**Background**

Groups of physiotherapy clinics test and train knees, shoulders, ankles and hips after injury. They need an isokinetic rehabilitation dynamometer. A powered shaft holds a limb to a set speed while torque, angle and speed are recorded, and an adjustable chair brings the joint into line with the shaft. The clinics run the machines all day and keep them in repair with their own technicians and hand tools. About 300 machines a year are wanted.

**Goals**

- Shaft: 680 Nm peak, 500 degrees a second, at least 290 degrees of rotation.
- Left knee lever included, with its cuff adjustable at least from 280 to 370 mm from the shaft. It holds 30 kg hung at the cuff.
- Seat a patient of 160 kg, held firmly during exercise.
- Shaft unit: at least 800 mm sideways and 300 mm in height. It aims in any direction around the vertical, and tilts from 25 degrees below level to straight up.
- Chair: at least 750 mm toward and away from the shaft unit, a full turn, 170 mm of height with the patient seated, 150 mm of seat depth and 50 degrees of recline.
- Locked positions no coarser than 15 mm in travel and height, or 20 degrees in aim and turn.
- One person makes every adjustment without tools.
- Patient and therapist can each stop all powered motion.

**Constraints**

- Base within 1.4 by 1.8 m on a level clinic floor, loose cables aside. Mass at most 450 kg.
- Indoor use, with sweat and daily wiping. Sets last up to a minute, with rests between them.
- Mains 230 V, 20 A. A separate cart holds computer, drive amplifier and safety relay. It supplies 180 V DC at 10 A, or 48 A for a second, and takes its mains from this machine.
- Existing attachments have 25.4 mm square shanks.
- IEC 60601-1 applies.

---

**What a leg does to the frame**

I start with the force at the cuff. The lever I end up with sets the cuff 252 to 412 mm from the shaft, so the worst push is 680 / 0.252 = 2.7 kN. The cuff also sits 290 mm to the patient's side of the head's tilt and swivel axes. The same push therefore twists either axis with 2.7 × 0.29 = 780 Nm, more than the shaft torque itself.

A free-standing chair would be simple. But chair and pedestal weigh about 130 kg, and with a 160 kg patient they grip the floor with only 290 × 9.81 × 0.4 = 1.1 kN. They would slide. Head and chair must share one frame, so I lay out a T. The head travels along a 1,200 mm crossbar and the chair along a stem about as long. Both beams are flat steel tube, 305 × 51 × 8, low enough to step over. The mass limit leaves room for steel.

The beams meet on two solid tongues, welded to the crossbar and drawn up inside the stem by eight M8 screws, so the base can be taken apart. Each carriage runs on two size 15 profile rails, 200 mm apart. Its sole reaches out through slots under a folded cover, which keeps sweat and dust off the rails. Travel is 916 mm for the head and 840 mm for the chair.

A friction lock would need 2.7 / (2 × 0.15) = 9 kN of clamping from a foot pedal. I use a steel comb with a notch every 12.7 mm and a two-toothed dog under each sole. A pedal pulls the comb down and spring force returns it. The lands between the notches are roofed, so a released pedal lets the carriage settle into the next notch.

**Fitting the drive between two arms**

The shaft must point straight up, and that swings the head's rear down toward the yoke's floor, 179 mm below the tilt axis. A motor in line behind the gearbox would reach about 250 mm back and hit it. So the motor lies crosswise above a 30:1 worm gearbox, joined by a 36:30 toothed belt, 36:1 in all.

- Speed: 3,000 rpm / 36 is 500 degrees a second.
- Peak: 680 / (36 × 0.8) = 23.6 Nm, from a 25 Nm motor. The gearbox is rated at 750 Nm.
- Continuous: 5 × 36 × 0.8 = 144 Nm. The hung 30 kg asks 30 × 9.81 × 0.412 = 121 Nm, and the lever's own weight about 16 Nm more.

All torque passes a necked 42CrMo4 shaft that carries the strain gauges. At 34 mm diameter the neck sees 16 × 680,000 / (π × 34³) = 88 MPa in torsion, before the small wire hole's stress raising. The push at the cuff also bends the shaft. At the root of its 32 mm hexagon nose, 2.7 × 0.19 = 510 Nm make about 150 MPa. A roller bearing just behind it carries the side load. The lever is 25.4 mm square S355 bar sliding in a broached collar. With the cuff 140 mm off its axis, the twist is 378 Nm, or 111 MPa of shear.

The yoke and the head frame are sand-cast A356. At 300 a year a pattern suits them, and cores give the yoke its cable channels. A welded yoke would need those boxed in. The two ABS head shells are vacuum-formed on one shared mould, which asks for 4 degrees of draft.

**Aiming and lifting the head**

Swivel and tilt each lock with a wedge shoe, driven by a hand knob into a 24-notch wheel. With the shaft tilted up by about 40 degrees, push and shaft torque add up to √(680² + 780²) = 1,030 Nm about the swivel. At about 54 mm radius that is 19 kN on the shoe. Its tooth, roughly 10 × 9.8 mm at the root, then sees 195 MPa of shear, so shoe and wheel are 42CrMo4. The swivel turns between two needle thrust bearings. It covers 346 degrees, which reaches all 24 directions, and its stop keeps the cables from winding up. Tilt runs from 30 degrees down to 90 up. A friction lining drags with about 17 Nm, an estimate to be tried, so that the unlocked head does not drop.

The column is a 120 mm tube sliding on acetal pads in a 152 mm one. About 65 kg rides on it, or 640 N, and a gas spring of 550 to 720 N carries that. One lever slackens a clamp plunger and then draws an 8 mm pin from one of 28 holes. The pin in shear sees 2,700 / 50 = 54 MPa.

**A chair that rises under 160 kg**

A gas spring would not do here. Set for 160 kg, it pushes 1 kN too hard under a patient of 60 kg. An electric actuator lifts 1.6 kN of patient, about 0.8 kN of chair and at worst 2.7 kN from the leg. That makes 5.1 kN before guide friction, against its 6 kN, and its screw locks itself. The lift leans 15 degrees forward. This puts the seat's turning axis 136 mm ahead of the pedestal's foot and leaves room for the lower leg.

The chromed lift tube runs on 16 bronze screws. They are set after welding and coating, so the pedestal needs no machining inside, and a technician can take up wear. The seat turns on a slewing ring, and a pawl drops into 24 slots at 138 mm radius. A sideways push 0.5 m ahead of the seat's axis asks 2.7 × 0.5 / 0.138 = 9.8 kN there, or 91 MPa of shear in the pawl's 9 × 12 mm tooth. A handwheel and screw set the seat depth. Two pawls hold the recline, so one broken spring does not drop the back. Attachments go into sockets for 25.4 mm square bar.

**Cables, stops, building and repair**

Motor and data cables enter the column low down and coil inside it to take up the stroke. They then pass 34 mm bores in the swivel spindle and one trunnion. Apart from the cart's outlet, mains ends at a 24 V medical supply inside the stem, so none reaches the chair. The stop button on the head and the patient's hand switch open one two-channel loop. It cuts both drives and closes the motor's brake.

The base is built first, then the column with its yoke on the bench. The cables are laid through the column's open foot before it is bolted down. The head is built on the bench, hung on its trunnions and closed with its shells, and the chair is built upward. With the shells off, the belt comes away past the frame. The motor stays put, because an idler on a jack screw sets the tension.

Two joints cost the owner something. The trunnions are reamed with their yoke and the tilt lock block with its frame, so these are replaced as pairs or reamed again. The head cables run unbroken, so changing one means opening the column and the head.

**Check against the brief**

- 680 Nm in the drive train: not shown yet. The cart's 48 A give 24 Nm at the motor, enough only if efficiency stays above 79 per cent, and my 80 is a guess. If tests show less, the gearbox must lose less, since a higher ratio would cost speed. The belt, which pulls 1.0 kN at peak, is to be tested too. The shaft's fatigue life under torsion and bending at its 7 mm wire hole is still to be worked out, and may ask for a thicker neck.
- 680 Nm through the frame: missed with the head raised. In the knee position, with the head near its lowest, a rail block lifts with nearly 5 kN, which is to be tested. With the head at its highest and the short lever upright, that becomes 2.7 × 1.42 / 0.32 = 12 kN, or about 15 kN on one block with the shaft aimed diagonally, too much for the rails' M4 screws. The column's pad rows are then only about 100 mm apart, too. Torque must be limited there, but nothing on the machine yet senses the head's height. The patient passes the same push on to the chair, so before release both carriages need larger rails and screws, and the column more overlap, which may raise the head's lowest position. The beams' 8 mm walls and their joint are still to be checked under that load. The size of the rails and the length of the overlap are still to be worked out. The model doesn't have these changes yet: it still shows the size 15 rails with their M4 screws and the column's short overlap.
- 500 degrees a second: met, with no margin. Torque at that speed is to be tested.
- Shaft rotation 330 degrees (290 asked) with the chair drawn back, cuff 252 to 412 mm (280 to 370): met.
- 30 kg at the cuff: only 5 per cent in hand, and that at 80 per cent efficiency, so to be tested.
- Patient of 160 kg: with the leg at rest, patient and chair ask 2.4 of the actuator's 6 kN. Guide friction, which must stay within the other 3.6, and the strength of lift tube and seat frame have yet to be calculated. How firmly the shoulder, lap and thigh straps hold is to be tested.
- With the chair drawn back and the lever turned up, head travel 916 mm (800 asked), locked height range 343 mm (300), aim all round and tilt from 30 degrees down (25) to 90 up (90): met.
- Chair travel 840 mm (750 asked) with head and lever raised out of its way, full turn once drawn back and raised, lift 193 mm vertically (170), depth 200 mm (150), recline 60 degrees (50): met.
- Steps of 12.7 mm (at most 15) and 15 degrees (20), no tools: met.
- Stops: both drives are cut, to be tested. The brake holds 9 × 36 = 324 Nm before friction, so a leg at full effort may turn the shaft until the hard stop. That is the leg's own motion, not a powered one, and the hung 30 kg and the lever ask only 121 + 16 = 137 Nm of the brake.
- Base 1,224 by about 1,620 mm (at most 1,400 by 1,800), with the chair's carriage at its rear end: met.
- Mass: I estimate 338 kg, and the loose steps add about 10. The pieces may add up to nearly 390, or 400 with the steps, still within 450. To be weighed.
- Mains 230 V, 20 A: the cart's 180 × 10 = 1.8 kW and the lift's 1.2 A come to about 9 A before losses. What the cart draws in its second at 48 A, or 8.6 kW, must be settled with its design.
- Sweat and daily wiping: the rails are covered; paint, vinyl and blackened screws are to be tested with the clinics' cleaners.
- Minute-long sets: the shells have no vents, and the metal stores the heat. A thermostat opens the stop loop at 90 °C. To be tested.
- IEC 60601-1: to be tested.

One weakness lies outside the targets. At its lowest the seat's front edge is still about 810 mm above the floor, so many patients will need a step. Someone with a bad knee can fall there, so each machine comes with a bought stool of two 200 mm steps, with non-slip treads, rubber feet and a handrail, rated for 200 kg; the model doesn't show it yet. From its top step the seat is 810 - 400 = 410 mm high, and the lift raises it for tall patients. The stem lies in front of the chair, so the chair is drawn back, raised, turned a quarter and lowered again, and the stool stands on the floor beside the stem. It is set aside before exercise. How safely patients turn round on it and sit down is to be tested.

design.py (build123d, millimetres) builds the pieces and their assembly, and ends with product, the parts list, where each made piece names the folder of its shop programs. Its other words: bodies: what moves as one, the first standing still; joins: how the copies of a body hold; joints: a tree, each at 0 in the pose drawn; stops: copies that meet at the end of a range; loops: pins that close a linkage; couples: gears, screws, belts and cables; followers: pushed along until they touch; springs: their two ends; order: each copy with the way it comes from, and how far; show: about six seconds of the product at work; pushed: stays until it is moved on; carries: the load of its use; yearly: how many are made in a year; spec: the ratings, loads, sizes and flows of such a product; drives: what moves each axis; tools: tool points with their payload; unit: two parts of one bought reducer or screw; harnesses: wires and cables with their ends, holds and runs, cut to length; tolerances: datums, sizes and fits that matter, by piece. Part 1 of 6:

FILE: design.py
"""Isokinetic rehabilitation dynamometer: T-shaped base, servo head on a column, lifting chair, left knee lever."""
from functools import cache
from math import acos, cos, degrees, hypot, radians, sin, tan

from build123d import *


X, Y, Z = Vector(1, 0, 0), Vector(0, 1, 0), Vector(0, 0, 1)
BOTH = (-1, 1)
INCH = 25.4
PITCH = {3: 0.5, 4: 0.7, 5: 0.8, 6: 1, 8: 1.25, 10: 1.5, 12: 1.75, 20: 2.5}  # ISO 261 coarse
FINE_PITCH = 1.5  # of M16 and M20 glands and guides
CLEAR = {3: 3.4, 4: 4.5, 5: 5.5, 6: 6.6, 8: 9, 10: 11, 12: 13.5}  # ISO 273 medium
TICK_W, MILLED_TICK_W, TICK_DEPTH = 0.6, 1, 0.3
EDGE_BREAK = 0.3  # on the cut edges of large plates and covers that a hand meets; they are drawn square
PRESS, DOWEL_PRESS, RUN = 0.08, 0.03, 0.06  # interference of a bush and of a dowel, play of a journal

# Base beams: x along the beam, y across, heights from the floor
BEAM_W, BEAM_H, BEAM_WALL, BEAM_R = 305, 51, 8, 10  # 12 x 2 inch tube
FOOT_H = 9
BEAM_TOP = FOOT_H + BEAM_H
CROSS_L, STEM_L, STEM_Y = 1200, 1150, 776
STEM_FRONT = BEAM_W / 2 - STEM_Y
FOOT_Y, FOOT_STUD = 130, 50  # each stud ends in the top wall outside the rail, where a key reaches it through the open side
CROSS_FEET = [(sx * 560, sy * FOOT_Y) for sx in BOTH for sy in BOTH]
STEM_FEET = [(x, sy * FOOT_Y) for x in (-400, 430) for sy in BOTH]  # clear of the tongues and of the mains wiring
COVER_W, COVER_TOP, COVER_T, COVER_DROP = 294, 130, 2, 29
CAP_T, LIP_T, POST_T, POST_W = 12, 3, 16, 150
POST_H = COVER_TOP - COVER_T - BEAM_TOP
COVER_SCREW_Y, CAP_SCREW_Y, CAP_SCREW_Z = 62, 40, 116
CAP_LUG, CAP_LUG_Y, COVER_SEAM_Y = 20, 120, 125
BUFFER_L, BUFFER_W, BUFFER_H = 120, 16, 12
RULE_Y, RULE_TICK = 92, 30
CROSS_TICKS = [(k + 5.5) * INCH for k in range(-19, 18)]
STEM_TICKS = [(k - 17.5) * INCH for k in range(39)]
TONGUE_X, TONGUE_W, TONGUE_L, TONGUE_H, WELD_ROOM = 95, 80, 180, 30, 7
TONGUE_SCREWS = [(s * 27, y) for y in (24, 160) for s in BOTH]
JOINT_BOLTS = [(s * TONGUE_X + x, y) for s in BOTH for x, y in TONGUE_SCREWS]
JOINT_COVER_AT, JOINT_COVER_SCREW = 21, 45
RAIL_L, RAIL_Y, RAIL_SIZE, RAIL_STACK = 1140, 100, 15, 28  # size 15 profile rail
RAIL_HOLES = [60 * k for k in range(-9, 10)]
RAIL_SEAT_W, RAIL_SEAT_DEPTH = 18, 1.5
RAIL_Z = BEAM_TOP - RAIL_SEAT_DEPTH
BLOCK_X, BLOCK_L, BLOCK_W, BLOCK_HOLES, BLOCK_THREAD = 80, 61, 34, 26, 5

# Travel locks
PIVOT_Y, PIVOT_Z, PEDAL_SWING = -70, 72, 5
CRANK_T, CRANK_TOP, CRANK_X = 24, 63, 405
STEM_PEDAL_X, TWIN_PEDAL_X = -14, 26
ARM_W, ARM_T, ARM_TOP = 32, 10, 49
ARM_SCREWS, SPRING_Y, COMB_SCREW_Y = (-33, 30), -14, 3
COMB_L, COMB_W, COMB_T, COMB_FLOOR, COMB_Y, COMB_SPACER = 960, 60, 10, 4, -15, 12
THRUST, THRUST_L, THRUST_GAP, COMB_GAP = 20, 30, 0.3, 0.1  # the pawl's blocks are welded against a feeler gauge; a shim sets each comb's play
SHIM_T, SHIM_SCREWS = 2, (8, 22)
COMB_THRUSTS = [s * ((COMB_L + SHIM_T + THRUST) / 2 + COMB_GAP) + SHIM_T / 2 for s in BOTH]
LOCK_STEP, DOG_TOOTH, LOCK_RAMP, LOCK_CREST = INCH / 2, 6, 30, 0.3  # teeth and lands are pointed, so that the lock finds the next notch
DOG_W, DOG_L, DOG_H, DOG_Y, DOG_SUNK, DOG_GAP, DOG_PLAY = LOCK_STEP + DOG_TOOTH, 12, 16, 39, 7, 9.8, 0.08
COMB_NOTCHES, COMB_NOTCH, COMB_NOTCH_W = [(k + 0.5) * LOCK_STEP for k in range(-37, 37)], 14, DOG_TOOTH + 0.12
PIVOT_SCREWS = (28, 40)
TREAD_L, TREAD_Y, TREAD_W, TREAD_T, TREAD_SCREWS = 240, 200, 76, 4, (222, 256)
PEDAL_SPRING = dict(wire=2.5, outer=18, active_coils=7, free_length=47, fitted_length=37)
CHAIR_PEDAL_SPRING = PEDAL_SPRING | dict(wire=3, free_length=45)  # it lifts both of the chair's pedals

# Carriages
HEAD_X, CHAIR_Y = 17 * INCH, STEM_Y - 6 * INCH
HEAD_CAR_L, CHAIR_CAR_L, DECK_W, DECK_T, DECK_TOP = 250, 280, 388, 12, 148
SOLE_T, SOLE_LAND = 12, 0.5
HEAD_BAY, CHAIR_BAY, BAY_W = 9, 11, POST_W + 6  # in the soles' ends, for the buffers; each travel ends just past a notch of its comb
SOLE_Z = RAIL_Z + RAIL_STACK - SOLE_LAND
CHEEK_Y, CHEEK_T, CHEEK_SCREWS = 162, 16, (-90, 0, 90)
CHEEK_H = DECK_TOP - DECK_T - SOLE_Z - SOLE_T
SKIRT_T, SKIRT_H, SKIRT_SCREW_Z = 2, 70, 110
PLATE_T = 15
PLATE_TOP = DECK_TOP + PLATE_T
BAR_X, BAR_W, BAR_H, BAR_L, BAR_Y, COLUMN_BOLT_Y = 93, 22, 18, 230, -85, 112
COLUMN_BOLTS = [(sx * BAR_X, y) for y in (-COLUMN_BOLT_Y, 0, COLUMN_BOLT_Y) for sx in BOTH]
HEAD_DECK_WINDOW, CHAIR_DECK_WINDOW = (150, 190), (204, 210)
CHAIR_BOLTS = [(sx * 133, y) for y in (-102, 0, 102) for sx in BOTH]

# Column
COLUMN, COLUMN_WALL, COLUMN_R, COLUMN_TOP = 152, 6, 7, 650
INNER, INNER_WALL, INNER_R, INNER_Z = 120, 5, 6, 168
DISC_D, DISC_T, DISC_Z = 176, 10, 653
HEAD_STROKE, PAD_H, PAD_PLAY = 14 * INCH, 30, 0.15  # the pads are skimmed to suit each lot of tube
HEAD_DOWN = DISC_Z - COLUMN_TOP
COLUMN_PAD_T = (COLUMN - INNER) / 2 - COLUMN_WALL - PAD_PLAY
TOP_PAD_Z, TOP_PAD_PITCH = COLUMN_TOP - PAD_H / 2, 76
LOW_PAD_W, LOW_PAD_H, LOW_PAD_X, LOW_PAD_SCREW, CABLE_NOTCH_W, CABLE_NOTCH_H = 24, 40, 42, 10, 58, 44
LOW_PAD_Z, STOP_PAD_Z = INNER_Z + LOW_PAD_H / 2, COLUMN_TOP - PAD_H - HEAD_STROKE + HEAD_DOWN - LOW_PAD_H / 2
GLAND_X, GLAND_Z, MOTOR_CABLE_D, DATA_CABLE_D, CORD_D = 17, 188, 7.6, 7.4, 7.1
COLUMN_SCREW_X, COLUMN_SCREW_Z = 38, 205
CLAMP_X, CLAMP_Z, CLAMP_H, CLAMP_T, CLAMP_SIDE_T, CLAMP_ANGLE, CLAMP_TURN = 48, 576, 60, 30, 14, -38, 70
CLAMP_SCREWS = [(x, sz * 20) for x in (-16, 35) for sz in BOTH]
CLAMP_SIDE_SCREWS = [(40, sz * 18) for sz in BOTH]
PLUNGER_D, PLUNGER_L, PLUNGER_THREAD, PLUNGER_STUD, PLUNGER_SPARE, CLAMP_BUSH = 22, 28, 20, 23, 1.5, 17
PIN_D, PIN_L, PIN_NOSE_D, PIN_NOSE_L, PIN_STROKE, PIN_STEM_D, PIN_HEX, LEVER_PIN_D = 16, 8, 8, 6, 7, 11.4, 10, 3
PIN_SPRING = dict(wire=1, outer=14, active_coils=3.5, free_length=26, fitted_length=16)
HEIGHT_HOLE_D, HEIGHT_STEPS = 8.5, [k * INCH / 2 for k in range(28)]
GAS_AT, GAS_BODY_L, DRAIN_AT = (-43, 43), 420, (43, -43)
COLUMN_EARTH, DISC_EARTH, YOKE_EARTHS, EARTH_WASHER_T, RING_LUGS = (20, 32), (-43, -43), [(11, 70), (-11, 90)], 0.6, 1.6

# Yoke and head: from the tilt axis, x rearward, y toward the chair
TILT_Z, SHAFT_Z = 900, -17
YOKE_W, YOKE_D, YOKE_ARM, YOKE_R = 458, 138, 42, 59
YOKE_BOTTOM, YOKE_FLOOR, YOKE_KNEE, FLOOR_W = -235, -179, -170, 300
YOKE_OUT, YOKE_IN = YOKE_W / 2, YOKE_W / 2 - YOKE_ARM
STOCK, DRAFT = 3, 1.2  # of both castings
JOURNAL_D, TILT_JOURNAL_D, CABLE_BORE, WHEEL_HEX, BUSH_WALL = 64, 52, 34, 55, 3
SWIVEL_BORE, SPINDLE_HEAD_D, SPINDLE_HEAD_T = 68, 80, 8
LOW_RACE, TOP_RACE, RACE_T, RACE_STACK, RACE_PLAY = (85, 110), (75, 100), 1, 6, 0.4  # AXK 85110 and AXK 75100 between AS washers
SWIVEL_THREAD, SWIVEL_PITCH, SWIVEL_NUT_D, SWIVEL_NUT_H, RELIEF_D, RELIEF_L = 50, 1.5, 70, 11, 47.7, 2.5  # KM 10 nut
TAB_WASHER_T, TAB_ANGLE, KEYWAY_W, KEYWAY_FLOOR, HEX_PRESS = 1.25, 45, 7, 21.5, 0.03  # MB 10 tab washer
POCKET_D, POCKET_Z = 118, YOKE_BOTTOM + 20
WHEEL_D, WHEEL_T, NOTCH_W, NOTCH_FLOOR, NOTCH_FLANK, NOTCHES = 112, 10, 10, 50.5, 30, 24
STOP_PIN_R, STOP_PIN_D, STOP_GROOVE = 42, 8, 7
SWIVEL_PIN_R, SWIVEL_PIN_D, SWIVEL_GROOVE = 39, 6, 5.5
SHOE_W, SHOE_T, SHOE_TIP, SHOE_END, SHOE_SCREW_R, SHOE_PLAY = 24, 9.8, 51.2, 108, 88, 0.1
WHEEL_GROUND = 0.2
SWIVEL_WHEEL_Z, SWIVEL_NUT_Z, SPINDLE_Z = POCKET_Z + WHEEL_GROUND, POCKET_Z + WHEEL_T, DISC_Z + DISC_T - TILT_Z
WEB_LOW, WEB_HIGH = SPINDLE_Z - RACE_T + RACE_STACK, SWIVEL_WHEEL_Z - RACE_STACK  # the yoke's web, between its two thrust bearings
SWIVEL_ROD_Z = SWIVEL_WHEEL_Z + WHEEL_T / 2
SWIVEL_ROD_L, TILT_ROD_L, ROD_TIP, ROD_NUT, ROD_RELEASE = 137, 94, 99, 138, 1440
ROD_HEAD_D, ROD_HEAD_L, ROD_NECK_D, ROD_NECK_END, ROD_KNOB_L, ROD_LASH = 9.5, 5, 6.5, 9.5, 15, 0.3
SHOE_TRAVEL = ROD_RELEASE / 360 * PITCH[12] - ROD_LASH + SHOE_PLAY
WAY_END, ROD_BORE = SHOE_END + SHOE_TRAVEL, ROD_NUT - SHOE_END + 2
SWIVEL_RANGE = (-180.5, 165.5)
TILT_RANGE = (-30.5, 90.5)
TRUNNION_Y, TRUNNION_FLANGE, TRUNNION_T, TRUNNION_PCD = 205, 98, 6, 82
TRUNNION_DOWEL_D = 8
DRAG_D, DRAG_BORE, DRAG_PLATE_T = 96, 76, 2
SIGHT_ANGLE, SIGHT_W, SIGHT_DEPTH, BUMPERS = 28, 20, 4, [(35, s * 60) for s in BOTH]
YOKE_COVER_T = 2
ARM_COVER_SCREWS = [(sx * 41, -55) for sx in BOTH]
FLOOR_SCREWS = [(sx * 52, sy * 60) for sx in BOTH for sy in BOTH]
JACK_Z, ARM_PLUG_Z, HOLDER_Z = 24, -78, -45
FRAME_FRONT, FRAME_BACK, FRAME_HUB, FRAME_IN, FRAME_OUT, FRAME_TOP, GEAR_SEAT_W = -94, -76, -98, 116, 142, 54, 176
TILT_WHEEL_Y, CHEEK_RELIEF_Y = 148, 124
TILT_ROD_Y = -TILT_WHEEL_Y - WHEEL_T / 2
LOCK_BLOCK_T, LOCK_BLOCK_DOWEL_D, LOCK_BLOCK_FLOOR = 22, 12, TILT_WHEEL_Y - FRAME_OUT
LOCK_BLOCK_DOWELS, LOCK_BLOCK_SCREWS = ([(s, side * 23) for side in BOTH] for s in (68, 86))  # along and off the seam

# Shells: x along the seam, z off it
SEAM, ROOF, SEAM_GAP = 60, 30, 0.5
FACE_AT, TOP_AT, SHOULDER_FACE_AT, SHOULDER_H = 104, 120, 90, 72
HEAD_W, CROWN_W, SHELL_DRAFT, SHELL_WALL = 360, 272, 4, 3.5
TOP_R, RIDGE_R, CHIN_R, CROWN_EDGE_R, SHOULDER_EDGE_R, BLEND_R = 72, 26, 33, 20, 22, 6
SHELL_SCREW_Y, TOP_SCREW_T, LOW_SCREW_Z = 73, 86, -113
DIMPLE_D, DIMPLE_FLOOR, DIMPLE_DEPTH, SHELL_NOTCH, ROD_NOTCH = 28, 15, 6.5, JOURNAL_D + 4, 16
DIAL_D, DIAL_T, DIAL_PCD, DIAL_TICKS = 164, 3, 78, 36
WINDOW_W, WINDOW_H, WINDOW_T = 150, 68, 22
PANEL_AT, PANEL_T, PANEL_SCREW_T = 113, 3, 41
KEYS, KEY_T, STOP_BUTTON = (-54, -27, 0), -14, (44, -10)
KEY_BOARD, KEY_BOARD_AT, KEY_BOARD_HOLES, KEY_STANDOFF = (80, 42), (-24, -3), [(-32, 14), (32, 14)], 10
BOARD_T = 1.6

# Drive
GEAR_X, GEAR_L, GEAR_HALF, WORM_CENTRES, WORM_RATIO = -32, 88, 67, 75, 30
GEAR_BACK, WORM_Z = GEAR_X + GEAR_L / 2, SHAFT_Z - WORM_CENTRES
GEAR_BOLTS = [(sy * 54, sz * 54) for sy in BOTH for sz in BOTH]
GEAR_SIDE_BOLTS = [(sx * 22, sz * 40) for sx in BOTH for sz in BOTH]
HUB_BACK, HUB_BORE, HUB_PCD, FLANGE_D, FLANGE_T = GEAR_BACK + 4, 48, 66, 84, 10
NECK_D, SEAT_D, NOSE_BEARING_D, NOSE_BEARING_W, NOSE_BEARING_X = 34, 40, 62, 12, -78.5  # N1908 bearing
NOSE_HEX, NOSE_X, NOSE_ROOT, GAUGE_X = 32, -166, -103, -45
SEAT_PRESS, PILOT_PLAY, PILOT_L, GRIND_RELIEF = 0.01, 0.01, 12, 2.5  # the seat is ground to k5 and the pilot to h5
MOTOR_S, MOTOR_D, MOTOR_L, MOTOR_PILOT, MOTOR_PCD, DRIVE_SHAFT_D = 108.5, 96, 195, 60, 80, 19
MOTOR_X, MOTOR_Z = MOTOR_S * cos(radians(SEAM)), MOTOR_S * sin(radians(SEAM))
MOTOR_PLATE_T = 12
BELT_WAY = Vector(MOTOR_X - GEAR_X, 0, MOTOR_Z - WORM_Z)
BELT_Y, BELT_W, BELT_T, BELT_PITCH, MOTOR_TEETH, WORM_TEETH = -95, 25, 2.2, 5, 30, 36
IDLER_D, IDLER_W, IDLER_OFF, IDLER_TRAVEL = 36, 27, 24, (-4, 10)  # it presses on the belt's back at mid-span, so far off the pulleys' centre line
IDLER_SLIDE_W, IDLER_SLIDE_T, IDLER_SUNK, IDLER_CLAMP, IDLER_EAR, IDLER_EAR_W, JACK_GAP, JACK_OFF = 25, 6, 4, 50, 62, 40, 6, 7
AMP_BOARD, AMP_STANDOFF, GAUGE_WAY_D = (124, 84), 45, 10
AMP_HOLES = [(sy * 57, sz * 37) for sy in BOTH for sz in BOTH]
SLIP_RING_L, SLIP_RING_SUNK, SLIP_RING_SCREWS, SHAFT_BORE = 27, 8, [(0, s * 10) for s in BOTH], 8.5
TIE_POST_L, YOKE_TIE, HEAD_TIE, CHANNEL_Z = 25, (-10, 105), (45, -24), POCKET_Z + 6
COLLAR_D, COLLAR_T, COLLAR_LUG, STOP_SCREWS, STOP_H = 92, 12, 14, (60, 73), 15
STOP_FOOT, STOP_FOOT_AT, STOP_FOOT_T, STOP_FOOT_SCREW = (38, 76), 63, 10, 27
COLLAR_THREAD, INDEX_PIN_R, INDEX_PIN_D = 12, 24, 6
SHAFT_RANGE = (-162, 168)

# Knee lever: z toward the patient along the shaft, x down the lever, y ahead of the shin
LEVER_ANGLE, LEVER_X = 33, -150
SOCKET, SOCKET_WALL, SOCKET_R, SQUARE, SQUARE_R = 32, 3, 4, 25.4, 2  # one-inch square bar and its socket
COLLAR_BORE, COLLAR_BORE_R, SLIDER_FLAT, LEVER_OUT = SQUARE + 0.1, 1.5, 13.5, 150
LEVER_W, LEVER_WALL, LEVER_R = 34, 4, 5
HUB_D, HUB_L, HUB_FLAT = 58, 53, 23
LEVER_L, LEVER_COLLAR_L, LEVER_KNOB_AT, ELBOW_AT, SLIDER_L, OFFSET_L, CARRIER_L = 167, 50, 15, 283, 250, 98, 205
CUFF_AT, CUFF_Z, CUFF_R, CUFF_W, CUFF_PAD_T = 262, 140, 60, 100, 10

# Pedestal: z along the lift
LEAN, PEDESTAL_Y = 15, 604
PEDESTAL, PEDESTAL_T, PEDESTAL_H, PEDESTAL_BEVEL, PEDESTAL_COVER_T, PEDESTAL_SEAM = 220, 8, 376, 18, 2, 333
LIFT_W, LIFT_D, LIFT_WALL, LIFT_R, LIFT_Z, LIFT_RANGE = 180, 140, 6, 9, 67, (-95, 105)  # at its lowest the seat leaves fingers 25 over the pedestal
LIFT_GAP, LIFT_NOTCH_W, LIFT_NOTCH_Z, BRIDGE_W = 5, 70, 118, 60  # the lowered tube passes through the foot, astride the bridge that bears the actuator
GUIDE_Y, GUIDE_TOP, GUIDE_LOW, POINTER_Z, POINTER_SLOT, LIFT_SCREW = 58, 348, 187, 183, (62, 290), (-30, 425)
GUIDE_X, GUIDE_D, GUIDE_L, GUIDE_NOSE, GUIDE_PLAY, GUIDE_NUT_H = 76, 20, 18.5, (17.5, 2), 0.1, 5  # each guide is screwed up to the tube after welding and coating
LIFT_TICKS = [POINTER_Z + LIFT_RANGE[0] + k * INCH for k in range(9)]
INDEX_D, INDEX_T, INDEX_Z, INDEX_R, INDEX_STEPS = 320, 15, 669, 138, 24
LIFT_TOP = (INDEX_Z - PLATE_TOP) / cos(radians(LEAN))
SEAT_Y = PEDESTAL_Y - LIFT_TOP * sin(radians(LEAN))
FORK_PIN_Z, FORK_SCREW_X, EYE_W, FORK_PIN_D, TANG = 36, 18, 22, 12, 14
FORK_SHIFT = FORK_PIN_Z * tan(radians(LEAN))
ACTUATOR_L = LIFT_TOP - 2 * FORK_PIN_Z / cos(radians(LEAN))
CLEVIS_X, EAR_T, SHELF_L, FOOT_SWITCH_Y = 165, 12, 84, 182
RING_D, RING_BORE, RING_H, RING_OUTER_PCD, RING_INNER_PCD = 200, 90, 32, 180, 112

# Seat: from the swivel axis, at the underside of the side rails
SEAT_PLATE_T = 12
SEAT_Z = INDEX_Z + INDEX_T + RING_H + SEAT_PLATE_T
SIDE_X, SIDE_W, SIDE_H, SIDE_WALL, SIDE_R, SIDE_FRONT, SIDE_BACK = 220, 30, 60, 3, 4, -330, 158
SIDE_RAIL_R = 2 * SIDE_WALL  # EN 10305-5 precision tube, its inner bead scarfed
SIDE_OUT, SIDE_IN = SIDE_X + SIDE_W / 2, SIDE_X - SIDE_W / 2
APRON_H, APRON_T, FRONT_SOCKET_X, FRONT_SOCKET_L = 46, 6, 100, 120
SIDE_POST_Y, SIDE_POST_Z, SIDE_POST_L, GRIP_Z, GRIP_RISE, GRIP_L = -118, -73, 215, 116, 10, 122
BOSS, BOSS_L, BOSS_AT, BOSS_SCREW_AT = 22, 24, 26, 16
THIGH_Y, PELVIS_Y, BUCKLE_Z = -292, 12, 41
BUCKLE_PAD, BUCKLE_PAD_T, BUCKLE_SCREWS = (44, 25), 6, [(s * 12, 0) for s in BOTH]
SEAT_SCREWS = [(sx * 180, y) for sx in BOTH for y in (-270, 95)]
RELEASE_Z, RELEASE_D, RELEASE_X, RELEASE_GRIP_Y, RELEASE_DROP, RELEASE_R = -26, 12, 231, -218, 68, 20
RELEASE_Y, RELEASE_KINK, RELEASE_SWING, PAWL_BITE = -174, 135, 19, 8
RELEASE_BLOCK_X, RELEASE_SCREW, PAWL_T, PAWL_SPRING_AT, PAWL_SEAT_D = 110, 15, 12, 20, 9.5
PAWL_SPRING = dict(wire=1.2, outer=9, active_coils=8, free_length=27.5, fitted_length=23)
SEAT_W, SEAT_L, SEAT_MID, SEAT_SLOPE, SEAT_FRONT_H, SEAT_REAR_H = 440, 480, -102, 12, 118, 54
PLY_T, PLY_INSET, VINYL_T, CUSHION_DRAFT = 12, 3, 1, 3
SEAT_SEAMS, HEADREST_SEAMS, SEAM_W, SEAM_DEPTH = (150,), (75, 112), 6, 1.2
SLIT_L, SLIT_W, SLIT_TOP, THIGH_ANCHOR_Z, DRIVER_D = 60, 9, 113, 52, 12
SCREW_Z, NUT_Y, NUT_BLOCK_T, LEAD, BACK_RANGE = 30, 88, 25, 4, (-80, 120)
LEAD_NUT_D, LEAD_NUT_L, LEAD_FLANGE_D, LEAD_FLANGE_T, LEAD_PCD, CROSS_PIN_AT = 28, 44, 48, 12, 38, 9  # flange nut Tr16x4
SLIDE_X, SLIDE_W, SLIDE_H, SLIDE_L, SLIDE_BACK, TIE_Y, REAR_BOLT_Y = 220.5, 20, 50, 500, 318, 262, 304
SLIDE_R, SLIDE_STATIONS, SLIDE_PLAY, SLIDE_SCREW_L = 2.5, (-40, 140), 0.05, 35  # the bars clear the raw tubes all round, and run on guides that are set at assembly
SLIDE_GUIDE_D, SLIDE_GUIDE_L, SLIDE_GUIDE_NOSE, BUTTON_D, BUTTON_STEM = 16, 22, (13, 7), 14, 6
SPACER_FRONT = SIDE_BACK - BACK_RANGE[0]

# Back: from the recline hinge, z up the back
HINGE_Y, HINGE_Z, BACK_LEAN, RECLINE_STEP, RECLINE_STEPS = 278, 92, 5, 15, 5
RECLINE = RECLINE_STEP * (RECLINE_STEPS - 1)
SECTOR_X, SECTOR_T, SECTOR_R, TOOTH_AHEAD, RECLINE_STOP_R = SLIDE_X + SLIDE_W / 2 + 6, 8, 85, 55, 34
TOOTH_W, TOOTH_H, TOOTH_PLAY, TOOTH_ROOT_R = 8, 6.5, 0.5, 1.5
LATCH_Z, LATCH_D, LATCH_FLATS, LATCH_SWING, LATCH_SPRING_X = 150, 12, 9, 6, SECTOR_X + SECTOR_T + 8
LATCH_SPRING = dict(wire=1, outer=8, active_coils=23, free_length=38, fitted_length=48)
BACK_D, BACK_WALL, BACK_R, BACK_FROM, BACK_TO, BACK_TIES = 40, 5, 6, -22, 300, (118, 285)
BACK_W, BACK_TOP_W, BACK_L, BACK_T, BACK_MID = 440, 320, 430, 78, 315
BACK_SCREWS = [(sx * 150, z) for z in BACK_TIES for sx in BOTH]
MAST_W, MAST_D, MAST_WALL, MAST_R, MAST_L, MAST_TOP, SLEEVE_WALL, SLEEVE_TOP, MAST_KNOB_Z = 90, 20, 2, 3, 360, 770, 2.5, 548, 490
SLEEVE_W, SLEEVE_D = MAST_W + 2 * SLEEVE_WALL + 1, MAST_D + 2 * SLEEVE_WALL + 1
MAST_Y = (SLEEVE_D - BACK_D) / 2
HEADREST_W, HEADREST_H, HEADREST_T, HEADREST_MID, HEADREST_SCREW = 280, 140, 92, 712, 35
ANCHOR_Z, ANCHOR_T, ANCHOR_X, SHOULDER_STRAP_Y, BACK_BUCKLE_Z, BACK_BUCKLE_TURN = 531, 8, 30, -56, 255, 60
WEB_W, WEB_T, STRAP_PAD_W, STRAP_PAD_T, LAP_ANCHOR = 50, 2, 76, 4, (-95, -62)
END_PLATE_T, LAP_SPACER, END_BAR, END_SLOT, END_SCREW, LOOP_SEWN = 4, 3.5, 10, 6, 25, (22, 95)  # along a strap from its end plate's bar
STRUT_FOOT, STRUT_HEAD, STRUT_EYE_W = (32, SCREW_Z - HINGE_Z), (10, 80), 20
SIDE_COVER_T, SIDE_COVER_GAP, SIDE_COVER_SCREWS = 2, 13, [(-128, -25), (-35, 50), (15, -105)]


def polar(r, angle):
    return r * cos(radians(angle)), r * sin(radians(angle))


def ring(pcd, count, start=0):
    """Points evenly spaced on a pitch circle."""
    return [polar(pcd / 2, start + 360 * k / count) for k in range(count)]


def place(origin, z=Z, x=None):
    """The place whose z axis, and x axis if given, point those ways."""
    return Location(Plane(origin, z_dir=z) if x is None else Plane(origin, x_dir=x, z_dir=z))


def pin(points, way, d, length, mode=Mode.ADD):
    """Cylinders that start at the points and run along way."""
    with Locations(*[place(p, way) for p in points]):
        Cylinder(d / 2, length, align=(Align.CENTER, Align.CENTER, Align.MIN), mode=mode)


def hole(points, way, d, depth):
    pin(points, way, d, depth, Mode.SUBTRACT)


def tapped(points, way, d, depth):
    """Blind threads, drilled three pitches deeper."""
    hole(points, way, d, depth)
    hole(points, way, round(d - PITCH[d], 1), depth + 3 * PITCH[d])


def counterbored(points, way, d, depth, sunk):
    hole(points, way, CLEAR[d], depth)
    hole(points, way, {4: 8, 5: 10, 6: 11, 8: 15, 10: 18}[d], sunk)


def lead_in(points, way, d, size=0.5):
    """45 degree chamfers at the mouths of holes."""
    with Locations(*[place(p, way) for p in points]):
        Cone(d / 2 + size, d / 2 - 0.2, size + 0.2, align=(Align.CENTER, Align.CENTER, Align.MIN), mode=Mode.SUBTRACT)


def countersunk(points, way, d, depth):
    """Holes for ISO 10642 heads."""
    hole(points, way, CLEAR[d], depth)
    lead_in(points, way, CLEAR[d], (2.24 * d - CLEAR[d]) / 2)


def block(xs, ys, zs, mode=Mode.ADD):
    """A box between two values on each axis; one number stands for a centred size."""
    spans = [sorted(s) if isinstance(s, tuple) else (-s / 2, s / 2) for s in (xs, ys, zs)]
    with Locations(tuple((a + b) / 2 for a, b in spans)):
        Box(*(b - a for a, b in spans), mode=mode)


def outline(points, plane=Plane.XY):
    """A sketch through corners (u, v) or (u, v, radius)."""
    corners = [p[:2] for p in points]
    clockwise = sum(a[0] * b[1] - a[1] * b[0] for a, b in zip(corners, corners[1:] + corners[:1])) < 0
    with BuildSketch() as sketch:
        Polygon(*(corners[::-1] if clockwise else corners), align=None)
        for p in points:
            if len(p) > 2:
                fillet(sketch.vertices().sort_by_distance((*p[:2], 0))[0], p[2])
    return plane * sketch.sketch


def mirrored(half):
    """The corners of an outline that is symmetric about its v axis."""
    return half + [(-p[0], *p[1:]) for p in half[::-1]]


def turned(points, mode=Mode.ADD):
    """Revolves corners (radius, z) about the z axis."""
    revolve(outline(points, Plane.XZ), Axis.Z, mode=mode)


def box_section(w, h, wall, r, plane=Plane.XY):
    with BuildSketch() as sketch:
        RectangleRounded(w, h, r)
        RectangleRounded(w - 2 * wall, h - 2 * wall, r - wall, mode=Mode.SUBTRACT)
    return plane * sketch.sketch


def hexagon(flats, plane=Plane.XY):
    return outline(ring(flats / cos(radians(30)), 6, 30), plane)


def arc_slot(r, start, end, width, plane=Plane.XY):
    """A round-ended slot on a circle, between two angles."""
    mid, lip = (start + end) / 2, width / 2
    with BuildSketch() as sketch:
        with BuildLine():
            for edge in (r - lip, r + lip):
                ThreePointArc(polar(edge, start), polar(edge, mid), polar(edge, end))
            for angle, out in ((start, -90), (end, 90)):
                ThreePointArc(polar(r - lip, angle), Vector(polar(r, angle)) + Vector(polar(lip, angle + out)), polar(r + lip, angle))
        make_face()
    return plane * sketch.sketch


def folded(points, t, plane=Plane.XY):
    """The section of a strip t thick; its centre line runs through (u, v), with (u, v, inside radius) at each bend."""
    at = [Vector(p[:2]) for p in points]
    ways = [(b - a).normalized() for a, b in zip(at, at[1:])]
    across = [Vector(-w.Y, w.X) * t / 2 for w in ways]
    with BuildSketch() as sketch:
        with BuildLine():
            for side in BOTH:
                last = at[0] + across[0] * side
                for k, p in enumerate(points[1:-1]):
                    back = (p[2] + t / 2) * tan(radians(ways[k].get_angle(ways[k + 1])) / 2)
                    start = at[k + 1] - ways[k] * back + across[k] * side
                    Line(last, start)
                    last = at[k + 1] + ways[k + 1] * back + across[k + 1] * side
                    TangentArc(start, last, tangent=ways[k])
                Line(last, at[-1] + across[-1] * side)
            for k in (0, -1):
                Line(at[k] - across[k], at[k] + across[k])
        make_face()
    return plane * sketch.sketch


def wall_points(size, pitch, z):
    """For each wall of a square tube: two points on its outside, and the way out."""
    return [([out * size / 2 + Z.cross(out) * s * pitch / 2 + Z * z for s in BOTH], out) for out in (X, -X, Y, -Y)]


def pads(size, z, way):
    """On the four walls of a square tube, facing out (1) or in (-1)."""
    return [place(out * size / 2 + Z * z, out * way, Z.cross(out * way)) for out in (X, -X, Y, -Y)]


def on_slope(t, height):
    """(x, z) in the head of a point t up its sloping top and so far off the tilt axis."""
    return t * cos(radians(ROOF)) - height * sin(radians(ROOF)), t * sin(radians(ROOF)) + height * cos(radians(ROOF))


def on_seam(s, n):
    """(x, z) in the head of a point s up the seam and n ahead of it."""
    return s * cos(radians(SEAM)) - n * sin(radians(SEAM)), s * sin(radians(SEAM)) + n * cos(radians(SEAM))


SHELL = place((0, 0, 0), (-sin(radians(SEAM)), 0, cos(radians(SEAM))), (cos(radians(SEAM)), 0, sin(radians(SEAM))))
FACE_WAY, TOP_WAY = (Vector(s * sin(radians(ROOF)), 0, cos(radians(ROOF))) for s in BOTH)  # in a shell
FACE_PLANE, TOP_PLANE = Plane(FACE_WAY * FACE_AT, x_dir=-Y, z_dir=FACE_WAY), Plane(TOP_WAY * TOP_AT, x_dir=-Y, z_dir=TOP_WAY)
DIMPLES = [(plane, (s * SHELL_SCREW_Y, v)) for plane, v in ((TOP_PLANE, TOP_SCREW_T), (FACE_PLANE, LOW_SCREW_Z)) for s in BOTH]
SHELL_SEAT = DIMPLE_DEPTH + SHELL_WALL


# ---------------------------------------------------------------- Base

STEM = Pos(0, STEM_Y, 0) * Rot(0, 0, 90)
CROSS_CRANKS = [Pos(s * CRANK_X, 0, 0) for s in BOTH]
STEM_PEDAL, TWIN_PEDAL = Pos(STEM_PEDAL_X, 0, 0), Pos(TWIN_PEDAL_X, 0, 0) * Rot(0, 0, 180)
STEM_CRANKS = [*CROSS_CRANKS, STEM_PEDAL, TWIN_PEDAL]
RAIL_SCREWS = [(x, s * RAIL_Y, RAIL_Z) for s in BOTH for x in RAIL_HOLES]
BLOCKS = [(sx * BLOCK_X, sy * RAIL_Y) for sy in BOTH for sx in BOTH]
BLOCK_SCREWS = [(x + sx * BLOCK_HOLES / 2, y + sy * BLOCK_HOLES / 2) for x, y in BLOCKS for sx in BOTH for sy in BOTH]
SADDLE_SCREWS = [(x, s * CHEEK_Y) for s in BOTH for x in CHEEK_SCREWS]
SOCKET_Z, CORD_Y, STOP_SOCKET_Y, RELAY_Y, BREAKERS_Y, EARTH_Y, INLET_Y, OUTLET_Y = FOOT_H + BEAM_H / 2, -120, -88, -44, (-4, 22), 58, 84, 120
SOCKET_SCREWS = [(y + s * 9.5, SOCKET_Z - s * 12) for y in (INLET_Y, OUTLET_Y) for s in BOTH]  # D-size flange
RELAY_EARS = [(s * 20, 0) for s in BOTH]
STEM_EARTH = (STEM_L / 2 - 12, -82)
SUPPLY, SUPPLY_AT, SUPPLY_SCREWS = (200, 55, 28), (320, -88), [(s * 70, 0) for s in BOTH]  # on the stem's floor
CAP_LUG_Z = FOOT_H + BEAM_WALL + CAP_LUG / 2


def spot(location, point=(0, 0, 0)):
    """Where a point of a placed piece lies."""
    return (location * Pos(*point)).position


def rail_seats():
    """Milled after welding and left bare; each rail is pushed against its seat's inner wall"""
    with BuildSketch() as sketch:
        with Locations(*[(0, s * (RAIL_Y + (RAIL_SEAT_W - RAIL_SIZE) / 2)) for s in BOTH]):
            RectangleRounded(RAIL_L + 12, RAIL_SEAT_W, 5)
    return Plane.XY.offset(BEAM_TOP) * sketch.sketch


def crank_windows(cranks):
    """The lock cranks dip into the tube"""
    with BuildSketch() as sketch:
        with Locations(*[c * Pos(0, -8.5) for c in cranks]):
            RectangleRounded(CRANK_T + 12, 107, 7)
    return Plane.XY.offset(BEAM_TOP) * sketch.sketch


def beam(start, end, feet, cranks, pedals):
    with BuildPart() as part:
        extrude(box_section(BEAM_W, BEAM_H, BEAM_WALL, BEAM_R, Plane((start, 0, SOCKET_Z), x_dir=Y, z_dir=X)), end - start)
        extrude(rail_seats(), -RAIL_SEAT_DEPTH, mode=Mode.SUBTRACT)
        hole(RAIL_SCREWS, -Z, 4, BEAM_WALL)
        hole([(*p, FOOT_H) for p in feet], Z, 8, BEAM_WALL)
        hole([(*p, BEAM_TOP) for p in feet], -Z, CLEAR[8], BEAM_WALL)
        extrude(crank_windows(cranks), -BEAM_WALL, mode=Mode.SUBTRACT)
        hole([spot(c, (CRANK_T / 2 + 0.5 + x, PIVOT_Y, BEAM_TOP)) for c in cranks for x in PIVOT_SCREWS], -Z, 5, BEAM_WALL)
        hole([spot(c, (0, SPRING_Y, FOOT_H + BEAM_WALL)) for c in pedals if c is not TWIN_PEDAL], -Z, 20, 2)
        opening = round(ARM_T + (BEAM_W / 2 - PIVOT_Y) * tan(radians(PEDAL_SWING)) + 0.2, 1)
        for pedal in pedals:
            with BuildSketch(Plane(pedal * place((0, BEAM_W / 2, ARM_TOP - opening / 2), -Y, X))):
                RectangleRounded(ARM_W + 14, opening, 6.5)
            extrude(amount=BEAM_WALL, mode=Mode.SUBTRACT)
    return part.part


@cache
def make_crossbar():
    return beam(-CROSS_L / 2, CROSS_L / 2, CROSS_FEET, CROSS_CRANKS, CROSS_CRANKS)


def bead_notches():
    """Room in the stem's top wall for the tongues' welds"""
    with BuildSketch() as sketch:
        with Locations(*[(STEM_FRONT, s * TONGUE_X) for s in BOTH]):
            RectangleRounded(2 * WELD_ROOM, TONGUE_W + 2 * WELD_ROOM, 5)
    return Plane.XY.offset(BEAM_TOP) * sketch.sketch


@cache
def make_stem():
    with BuildPart() as part:
        add(beam(STEM_FRONT, STEM_L / 2, STEM_FEET, STEM_CRANKS, [STEM_PEDAL, TWIN_PEDAL]))
        extrude(bead_notches(), -BEAM_WALL, mode=Mode.SUBTRACT)
        countersunk([(STEM_FRONT + y, x, BEAM_TOP) for x, y in JOINT_BOLTS], -Z, 8, BEAM_WALL)
        hole([(STEM_FRONT + JOINT_COVER_AT, s * JOINT_COVER_SCREW, BEAM_TOP) for s in BOTH], -Z, 5, BEAM_WALL)
        hole([(*STEM_EARTH, FOOT_H)], Z, 5, BEAM_WALL)
        hole([(*STEM_EARTH, BEAM_TOP)], -Z, CLEAR[6], BEAM_WALL)  # for the earth screw's key
        countersunk([Vector(*SUPPLY_AT, FOOT_H) + Vector(p) for p in SUPPLY_SCREWS], Z, 4, BEAM_WALL)
    return part.part


@cache
def make_joint_tongue():
    """Welded to the crossbar, it enters the stem's tube; two rows of screws draw it against the top wall"""
    with BuildPart() as part:
        block(TONGUE_W, (0, TONGUE_L), (-TONGUE_H, 0))
        tapped(TONGUE_SCREWS, -Z, 8, 20)
        hole([(s * (RAIL_Y - TONGUE_X), at - STEM_FRONT) for at in RAIL_HOLES[:2] for s in BOTH], -Z, 6, 3)  # room for the rail screws' tips
    return part.part


@cache
def beam_cap():
    with BuildPart() as part:
        extrude(outline(mirrored([(154, 5, 5), (161, BEAM_TOP + 2, 40), (COVER_W / 2 + 2, COVER_TOP, 6)])), CAP_T)
    return part.part


@cache
def make_end_cap():
    with BuildPart() as part:
        add(beam_cap())
        countersunk([(s * CAP_LUG_Y, CAP_LUG_Z, CAP_T) for s in BOTH], -Z, 6, CAP_T)
    return part.part


@cache
def make_cap_lug():
    """Welded in the crossbar's mouth, it takes an end cap's screw"""
    with BuildPart() as part:
        block(CAP_LUG, CAP_LUG, (0, 12))
        hole([(0, 0)], Z, 6, 12)
    return part.part


@cache
def make_socket_cap():
    """The stem's rear cap carries the mains sockets, and the lift's breakers and stop relay."""
    with BuildPart() as part:
        add(beam_cap())
        hole([(s * CAP_SCREW_Y, CAP_SCREW_Z) for s in BOTH], Z, CLEAR[5], CAP_T)
        hole([(y, SOCKET_Z) for y in (INLET_Y, OUTLET_Y)], Z, 24, CAP_T)  # D-size cut-out
        hole(SOCKET_SCREWS + [(RELAY_Y + y, SOCKET_Z) for y, _ in RELAY_EARS], Z, 3, CAP_T)
        hole([(y, SOCKET_Z) for y in (*BREAKERS_Y, CORD_Y, STOP_SOCKET_Y)], Z, 16, CAP_T)
        hole([(EARTH_Y, SOCKET_Z)], Z, 5, CAP_T)
    return part.part


@cache
def make_cover_post():
    """Carries a cover's end and the travel buffer"""
    with BuildPart() as part:
        block(POST_T, POST_W, (0, POST_H))
        tapped([(0, s * COVER_SCREW_Y, POST_H) for s in BOTH], -Z, 5, 12)
        hole([(-POST_T / 2, s * CAP_SCREW_Y, CAP_SCREW_Z - BEAM_TOP) for s in BOTH], X, 5, POST_T)
    return part.part


def rule(xs, y):
    """End points of a travel rule's ticks."""
    return [((x, y - RULE_TICK / 2, 0), (x, y + RULE_TICK / 2, 0)) for x in xs]


def engrave(ticks):
    """Ticks in a face that looks up."""
    for a, b in ticks:
        a, b = Vector(a), Vector(b)
        with BuildSketch(Plane((a + b) / 2, x_dir=b - a, z_dir=Z)) as sketch:
            Rectangle((b - a).length, TICK_W)
        yield sketch.sketch.face()


def milled_scale(plane, length, stations):
    """Ticks along a plane's y, at those places on its x."""
    with BuildSketch() as sketch:
        with Locations(*[(x, 0) for x in stations]):
            SlotCenterToCenter(length, MILLED_TICK_W, rotation=90)
    return plane * sketch.sketch


def cover_seams(length):
    """The seams between a cover's middle panel and its edge strips are engraved in one sheet"""
    return [((-length / 2, s * COVER_SEAM_Y, 0), (length / 2, s * COVER_SEAM_Y, 0)) for s in BOTH]


def cover_screws(length):
    return [(sx * (length - POST_T) / 2, sy * COVER_SCREW_Y) for sx in BOTH for sy in BOTH]


def beam_cover(length, ticks):
    edge, top = (COVER_W - COVER_T) / 2, -COVER_T / 2
    with BuildPart() as part:
        extrude(folded([(-edge, -COVER_DROP), (-edge, top, 4), (edge, top, 4), (edge, -COVER_DROP)], COVER_T, Plane.YZ), length / 2, both=True)
        hole(cover_screws(length), -Z, CLEAR[5], COVER_T)
        extrude(list(engrave(ticks + cover_seams(length))), -TICK_DEPTH, mode=Mode.SUBTRACT)
    return part.part


CROSS_RULE, STEM_RULE = rule(CROSS_TICKS, RULE_Y), rule(STEM_TICKS, -RULE_Y)


@cache
def make_crossbar_cover():
    return beam_cover(CROSS_L, CROSS_RULE)


@cache
def make_stem_cover():
    return beam_cover(STEM_L, STEM_RULE)


@cache
def make_stem_lip():
    with BuildPart() as part:
        extrude(outline(mirrored([(COVER_W / 2, BEAM_TOP + 1, 2), (COVER_W / 2, COVER_TOP, 6)])), LIP_T)
        hole([(s * CAP_SCREW_Y, CAP_SCREW_Z) for s in BOTH], Z, CLEAR[5], LIP_T)
    return part.part


@cache
def make_joint_cover():
    with BuildPart() as part:
        with BuildSketch():
            RectangleRounded(BEAM_W - 2 * BEAM_R, 2 * JOINT_COVER_AT, 3)
        extrude(amount=COVER_T)
        hole([(s * JOINT_COVER_SCREW, 0) for s in BOTH], Z, CLEAR[5], COVER_T)
    return part.part


@cache
def make_pivot_block():
    """Holds a lock crank's shoulder screw"""
    with BuildPart() as part:
        block((0, 48), 20, (0, 22))
        tapped([(0, 0, PIVOT_Z - BEAM_TOP)], X, 8, 15)
        counterbored([(x, 0, 22) for x in PIVOT_SCREWS], -Z, 5, 22, 5)
    return part.part


@cache
def make_lock_crank():
    """Joins a pedal's arm to the comb"""
    top, low = CRANK_TOP - PIVOT_Z, ARM_TOP - PIVOT_Z
    with BuildPart() as part:
        extrude(outline([(-10, -10, 9), (13, -10, 7), (13, low, 2), (110, low, 2), (110, top, 2), (20, top, 6.5), (20, 10, 9), (-10, 10, 9)], Plane.YZ), CRANK_T / 2, both=True)
        hole([(-CRANK_T / 2, 0, 0)], X, 10, CRANK_T)
        hole([(0, y - PIVOT_Y, top) for y in ARM_SCREWS], -Z, CLEAR[6], 20)
        hole([(0, COMB_SCREW_Y - PIVOT_Y, top)], -Z, 6, 20)
        hole([(0, SPRING_Y - PIVOT_Y, low)], Z, 20, 3)
    return part.part


@cache
def make_pedal_arm():
    with BuildPart() as part:
        extrude(outline(mirrored([(ARM_W / 2, -45, 3), (ARM_W / 2, TREAD_Y + TREAD_W - 8, 3)])), ARM_T)
        hole([(0, y) for y in (*ARM_SCREWS, *TREAD_SCREWS)], Z, 6, ARM_T)
        hole([(0, SPRING_Y)], Z, 21, ARM_T)
    return part.part


TREAD_LIP, TREAD_R, RIB_L, RIB_W, RIB_H, RIB_PITCH = 22, 8, 30, 5.5, 1.5, 15
TREAD_RIBS = [Pos(x, 43) * Rot(0, 0, turn) * Pos(0, k * RIB_PITCH) for x, turn in ((-90, 45), (-30, -45), (30, 45), (90, -45)) for k in (-1, 0, 1)]


@cache
def make_pedal_tread():
    with BuildPart() as part:
        extrude(folded([(TREAD_T / 2, TREAD_LIP), (TREAD_T / 2, TREAD_T / 2, TREAD_T), (TREAD_W, TREAD_T / 2)], TREAD_T, Plane.YZ), TREAD_L / 2, both=True)
        fillet(part.edges().filter_by(Axis.Z).group_by(Axis.Y)[-1], TREAD_R)
        for z, mode in ((TREAD_T, Mode.ADD), (0, Mode.SUBTRACT)):
            with BuildSketch(Plane.XY.offset(z)):
                with Locations(*TREAD_RIBS):
                    RectangleRounded(RIB_L + 2 * RIB_H, RIB_W + 2 * RIB_H, 1 + RIB_H)
            extrude(amount=RIB_H, taper=45, mode=mode)
        hole([(0, y - TREAD_Y) for y in TREAD_SCREWS], Z, CLEAR[6], TREAD_T)
    return part.part


VEE_HALF, VEE_END = (LOCK_STEP - LOCK_CREST) / 2, COMB_W - COMB_NOTCH + 1
VEE_DEPTH = VEE_HALF * tan(radians(LOCK_RAMP))


@cache
def comb_notch():
    """A square notch under a vee, which runs out in its cutter's cone."""
    with BuildPart() as part:
        revolve(outline([(0, -VEE_DEPTH), (-VEE_HALF, 0), (0, 0)], Plane.XZ), Axis.Z, 180)
        extrude(outline([(0, -VEE_DEPTH), (VEE_HALF, 0), (-VEE_HALF, 0)], Plane.XZ), COMB_NOTCH, dir=Y)
        block(COMB_NOTCH_W, (COMB_W - COMB_NOTCH - VEE_END, COMB_NOTCH), (-COMB_T, 0))
    return part.part


@cache
def make_lock_comb():
    """A bright flat bar with a notch in its edge at every half inch, and a roof on each land between them"""
    pull = [(TWIN_PEDAL_X, -COMB_SCREW_Y - COMB_Y, COMB_T)]
    with BuildPart() as part:
        block(COMB_L, (0, COMB_W), (0, COMB_T))
        notch = comb_notch()
        with Locations(*[(x, VEE_END, COMB_T) for x in COMB_NOTCHES]):
            add(notch, mode=Mode.SUBTRACT)
        counterbored([(x, COMB_SCREW_Y - COMB_Y, COMB_T) for x in (-CRANK_X, STEM_PEDAL_X, CRANK_X)], -Z, 6, COMB_T, COMB_T - COMB_FLOOR)
        hole(pull, -Z, 10.5, COMB_T)
        hole(pull, -Z, 18, COMB_T - COMB_FLOOR)
        tapped([(COMB_L / 2, y, COMB_T / 2) for y in SHIM_SCREWS], -X, 4, 11)
    return part.part


@cache
def make_comb_shim():
    """Screwed to a comb's end. Its gauge is picked at assembly, with 0.1 foils behind it, to leave 0.1 to 0.2 of play between the welded thrust blocks"""
    with BuildPart() as part:
        with BuildSketch():
            RectangleRounded(COMB_W, COMB_T, 1, align=(Align.MIN, Align.CENTER))
        extrude(amount=SHIM_T)
        hole([(x, 0) for x in SHIM_SCREWS], Z, CLEAR[4], SHIM_T)
    return part.part

@cache
def make_lock_dog():
    """Keyed into a sole. Its two points slide down the comb's roofs, and their straight flanks then share the load"""
    half, ramp = DOG_W / 2, (DOG_TOOTH - LOCK_CREST) / 2 * tan(radians(LOCK_RAMP))
    tooth = [(half - DOG_TOOTH, ramp), ((LOCK_STEP - LOCK_CREST) / 2, 0), ((LOCK_STEP + LOCK_CREST) / 2, 0), (half, ramp)]
    with BuildPart() as part:
        with BuildSketch(Plane.XZ):
            add(outline(mirrored(tooth + [(half, DOG_H - 0.5), (half - 0.5, DOG_H)])))
            SlotOverall(2 * DOG_GAP, LOCK_STEP - DOG_TOOTH, rotation=90, mode=Mode.SUBTRACT)
        extrude(amount=DOG_L / 2, both=True)
        hole([(0, 0)], Z, 6, DOG_H)
    return part.part


@cache
def make_thrust_block():
    """A pair takes a comb's end thrust off its cranks, another the swivel pawl's side thrust off its rod"""
    with BuildPart() as part:
        block(THRUST, THRUST, (0, THRUST_L))
    return part.part


# ---------------------------------------------------------------- Carriages

def sole(length, bay):
    """Two milled lands lie on the rail blocks, a keyway between them holds the lock dog, and a bay in each end meets the buffer"""
    with BuildPart() as part:
        with BuildSketch():
            RectangleRounded(length - 2 * SKIRT_T, 2 * CHEEK_Y + CHEEK_T, 3)
            with Locations(*[(s * (length / 2 - SKIRT_T), 0) for s in BOTH]):
                RectangleRounded(2 * bay, BAY_W, 3, mode=Mode.SUBTRACT)
            with Locations(*[(s * (length / 4 - 3 - bay / 2), 0) for s in BOTH]):
                RectangleRounded(length / 2 - 50 - bay, 136, 15, mode=Mode.SUBTRACT)
        extrude(amount=SOLE_T)
        with Locations(*[(0, s * RAIL_Y) for s in BOTH]):
            block(length, BLOCK_W + 4, (0, SOLE_LAND), Mode.SUBTRACT)
        with BuildSketch():
            with Locations((0, DOG_Y)):
                RectangleRounded(DOG_W + DOG_PLAY, DOG_L + 10, 4.5)
        extrude(amount=DOG_SUNK, mode=Mode.SUBTRACT)
        hole(BLOCK_SCREWS, Z, CLEAR[4], SOLE_T)
        hole(SADDLE_SCREWS, Z, 8, SOLE_T)
        hole([(0, DOG_Y)], Z, CLEAR[6], SOLE_T)
    return part.part


def cheek(length):
    end = length / 2 - SKIRT_T
    with BuildPart() as part:
        block(2 * end, CHEEK_T, (0, CHEEK_H))
        hole([(x, 0) for x in CHEEK_SCREWS], Z, CLEAR[8], CHEEK_H)
        for side in BOTH:
            tapped([(side * end, 0, SKIRT_SCREW_Z - SOLE_Z - SOLE_T)], -X * side, 5, 11)
    return part.part


def deck(length, window, bolts):
    with BuildPart() as part:
        with BuildSketch():
            RectangleRounded(length, DECK_W, 2 * SKIRT_T)
            RectangleRounded(*window, 20, mode=Mode.SUBTRACT)
        extrude(amount=DECK_T)
        hole(bolts, Z, 10, DECK_T)
        countersunk([(*p, DECK_T) for p in SADDLE_SCREWS], -Z, 8, DECK_T)
    return part.part


def skirt(length):
    end, wall = (length - SKIRT_T) / 2, (DECK_W - SKIRT_T) / 2 - CHEEK_Y
    with BuildPart() as part:
        extrude(folded([(-end, -CHEEK_T / 2), (-end, wall, SKIRT_T), (end, wall, SKIRT_T), (end, -CHEEK_T / 2)], SKIRT_T), SKIRT_H, dir=-Z)
        hole([(-length, 0, SKIRT_SCREW_Z - DECK_TOP + DECK_T)], X, CLEAR[5], 2 * length)
    return part.part


@cache
def make_head_sole():
    return sole(HEAD_CAR_L, HEAD_BAY)


@cache
def make_chair_sole():
    return sole(CHAIR_CAR_L, CHAIR_BAY)


@cache
def make_head_cheek():
    return cheek(HEAD_CAR_L)


@cache
def make_chair_cheek():
    return cheek(CHAIR_CAR_L)


@cache
def make_head_deck():
    return deck(HEAD_CAR_L, HEAD_DECK_WINDOW, COLUMN_BOLTS)


@cache
def make_chair_deck():
    return deck(CHAIR_CAR_L, CHAIR_DECK_WINDOW, [(y, x) for x, y in CHAIR_BOLTS])


@cache
def make_head_skirt():
    return skirt(HEAD_CAR_L)


@cache
def make_chair_skirt():
    return skirt(CHAIR_CAR_L)


# ---------------------------------------------------------------- Column

@cache
def make_column_foot():
    with BuildPart() as part:
        with BuildSketch():
            RectangleRounded(2 * BAR_X + 30, 2 * COLUMN_BOLT_Y + 32, 3)
            with Locations((0, -20)):
                RectangleRounded(124, 84, 15, mode=Mode.SUBTRACT)  # a hand lays the cables' coil from below
        extrude(amount=PLATE_T)
        hole(COLUMN_BOLTS[:4], Z, CLEAR[10], PLATE_T)
        countersunk([(*p, PLATE_T) for p in COLUMN_BOLTS[4:]], -Z, 10, PLATE_T)
        countersunk([GAS_AT], Z, 6, PLATE_T)
        hole([COLUMN_EARTH], Z, 5, PLATE_T)
    return part.part


@cache
def make_docking_bar():
    """One of the two bright bars on the column's foot, notched for a floor attachment."""
    with BuildPart() as part:
        block(BAR_W, BAR_L, (0, BAR_H))
        block(BAR_W, (22 - BAR_L / 2, 32 - BAR_L / 2), (BAR_H - 6, BAR_H), Mode.SUBTRACT)
        counterbored([(0, y - BAR_Y, BAR_H) for y in (-COLUMN_BOLT_Y, 0)], -Z, 10, BAR_H, 10)
    return part.part


@cache
def make_outer_column():
    with BuildPart() as part:
        extrude(box_section(COLUMN, COLUMN, COLUMN_WALL, COLUMN_R), COLUMN_TOP - PLATE_TOP)
        for points, out in wall_points(COLUMN, TOP_PAD_PITCH, TOP_PAD_Z - PLATE_TOP):
            countersunk(points, -out, 4, COLUMN_WALL)
        front, z = -COLUMN / 2, CLAMP_Z - PLATE_TOP
        hole([(s * GLAND_X, front, GLAND_Z - PLATE_TOP) for s in BOTH], Y, 16, COLUMN_WALL)
        flush = [(s * COLUMN_SCREW_X, front, COLUMN_SCREW_Z - PLATE_TOP) for s in BOTH]
        lead_in(flush, Y, 4, 2.48)
        hole(flush, Y, 4, COLUMN_WALL)
        hole([(CLAMP_X, front, z)], Y, PLUNGER_D, COLUMN_WALL)
        hole([(CLAMP_X + u, front, z + v) for u, v in CLAMP_SCREWS[:2]], Y, 6, COLUMN_WALL)
        hole([(COLUMN / 2, front + u, z + v) for u, v in CLAMP_SIDE_SCREWS], -X, 6, COLUMN_WALL)
    return part.part


LOW_PADS = [wall * Pos(s * LOW_PAD_X, 0) for wall in pads(INNER, LOW_PAD_Z, 1) for s in BOTH] + pads(INNER, STOP_PAD_Z, 1)[:2]  # the last two end the stroke
LOW_PAD_SCREWS = [pad * Pos(0, s * LOW_PAD_SCREW) for pad in LOW_PADS for s in BOTH]


def cable_notch():
    with BuildSketch() as sketch:
        RectangleRounded(CABLE_NOTCH_W, 2 * CABLE_NOTCH_H, 10)
    return Plane.XZ.offset(INNER / 2) * sketch.sketch


HEIGHT_SCALE = Plane((0, -INNER / 2, COLUMN_TOP - INNER_Z), x_dir=-Z, z_dir=-Y), 20, HEIGHT_STEPS  # a tick meets the column's rim at each hole


@cache
def make_inner_column():
    with BuildPart() as part:
        extrude(box_section(INNER, INNER, INNER_WALL, INNER_R), DISC_Z - INNER_Z)
        for screw in LOW_PAD_SCREWS:
            hole([screw.position - Z * INNER_Z], -Plane(screw).z_dir, 5, INNER_WALL)
        hole([(CLAMP_X, -INNER / 2, CLAMP_Z - INNER_Z - step) for step in HEIGHT_STEPS], Y, HEIGHT_HOLE_D, INNER_WALL)  # for the height pin
        extrude(milled_scale(*HEIGHT_SCALE), -TICK_DEPTH, mode=Mode.SUBTRACT)
        extrude(cable_notch(), INNER_WALL, dir=Y, mode=Mode.SUBTRACT)
    return part.part


def fixed_pad(length, t, pitch, thread):
    """An acetal slide in the mouth of an outer tube"""
    with BuildPart() as part:
        block(length, PAD_H, (0, t))
        hole([(s * pitch / 2, 0) for s in BOTH], Z, thread, t)
    return part.part


def riding_pad(width, height, t, screws, floor):
    """An acetal slide on the foot of an inner tube"""
    with BuildPart() as part:
        block(width, height, (0, t))
        counterbored([(*p, t) for p in screws], -Z, 5, t, t - floor)
    return part.part


@cache
def make_column_top_pad():
    return fixed_pad(104, COLUMN_PAD_T, TOP_PAD_PITCH, 4)


@cache
def make_column_low_pad():
    return riding_pad(LOW_PAD_W, LOW_PAD_H, COLUMN_PAD_T, [(0, s * LOW_PAD_SCREW) for s in BOTH], 5)


PLUNGER_BORE = PLUNGER_L - (COLUMN - INNER) / 2 + PLUNGER_SPARE
PLUNGER_END, UNDERCUT_D, UNDERCUT_L = PLUNGER_L + PLUNGER_STUD, 16.4, 4
PIN_END, PIN_STEM_END = PLUNGER_END + CLAMP_BUSH, 30
PLUNGER_BORES = [(PIN_D, PIN_L + PIN_STROKE), (PIN_SPRING["outer"] + 0.5, PIN_L + PIN_SPRING["fitted_length"]), (12, PIN_STEM_END + PIN_STROKE + 1)]
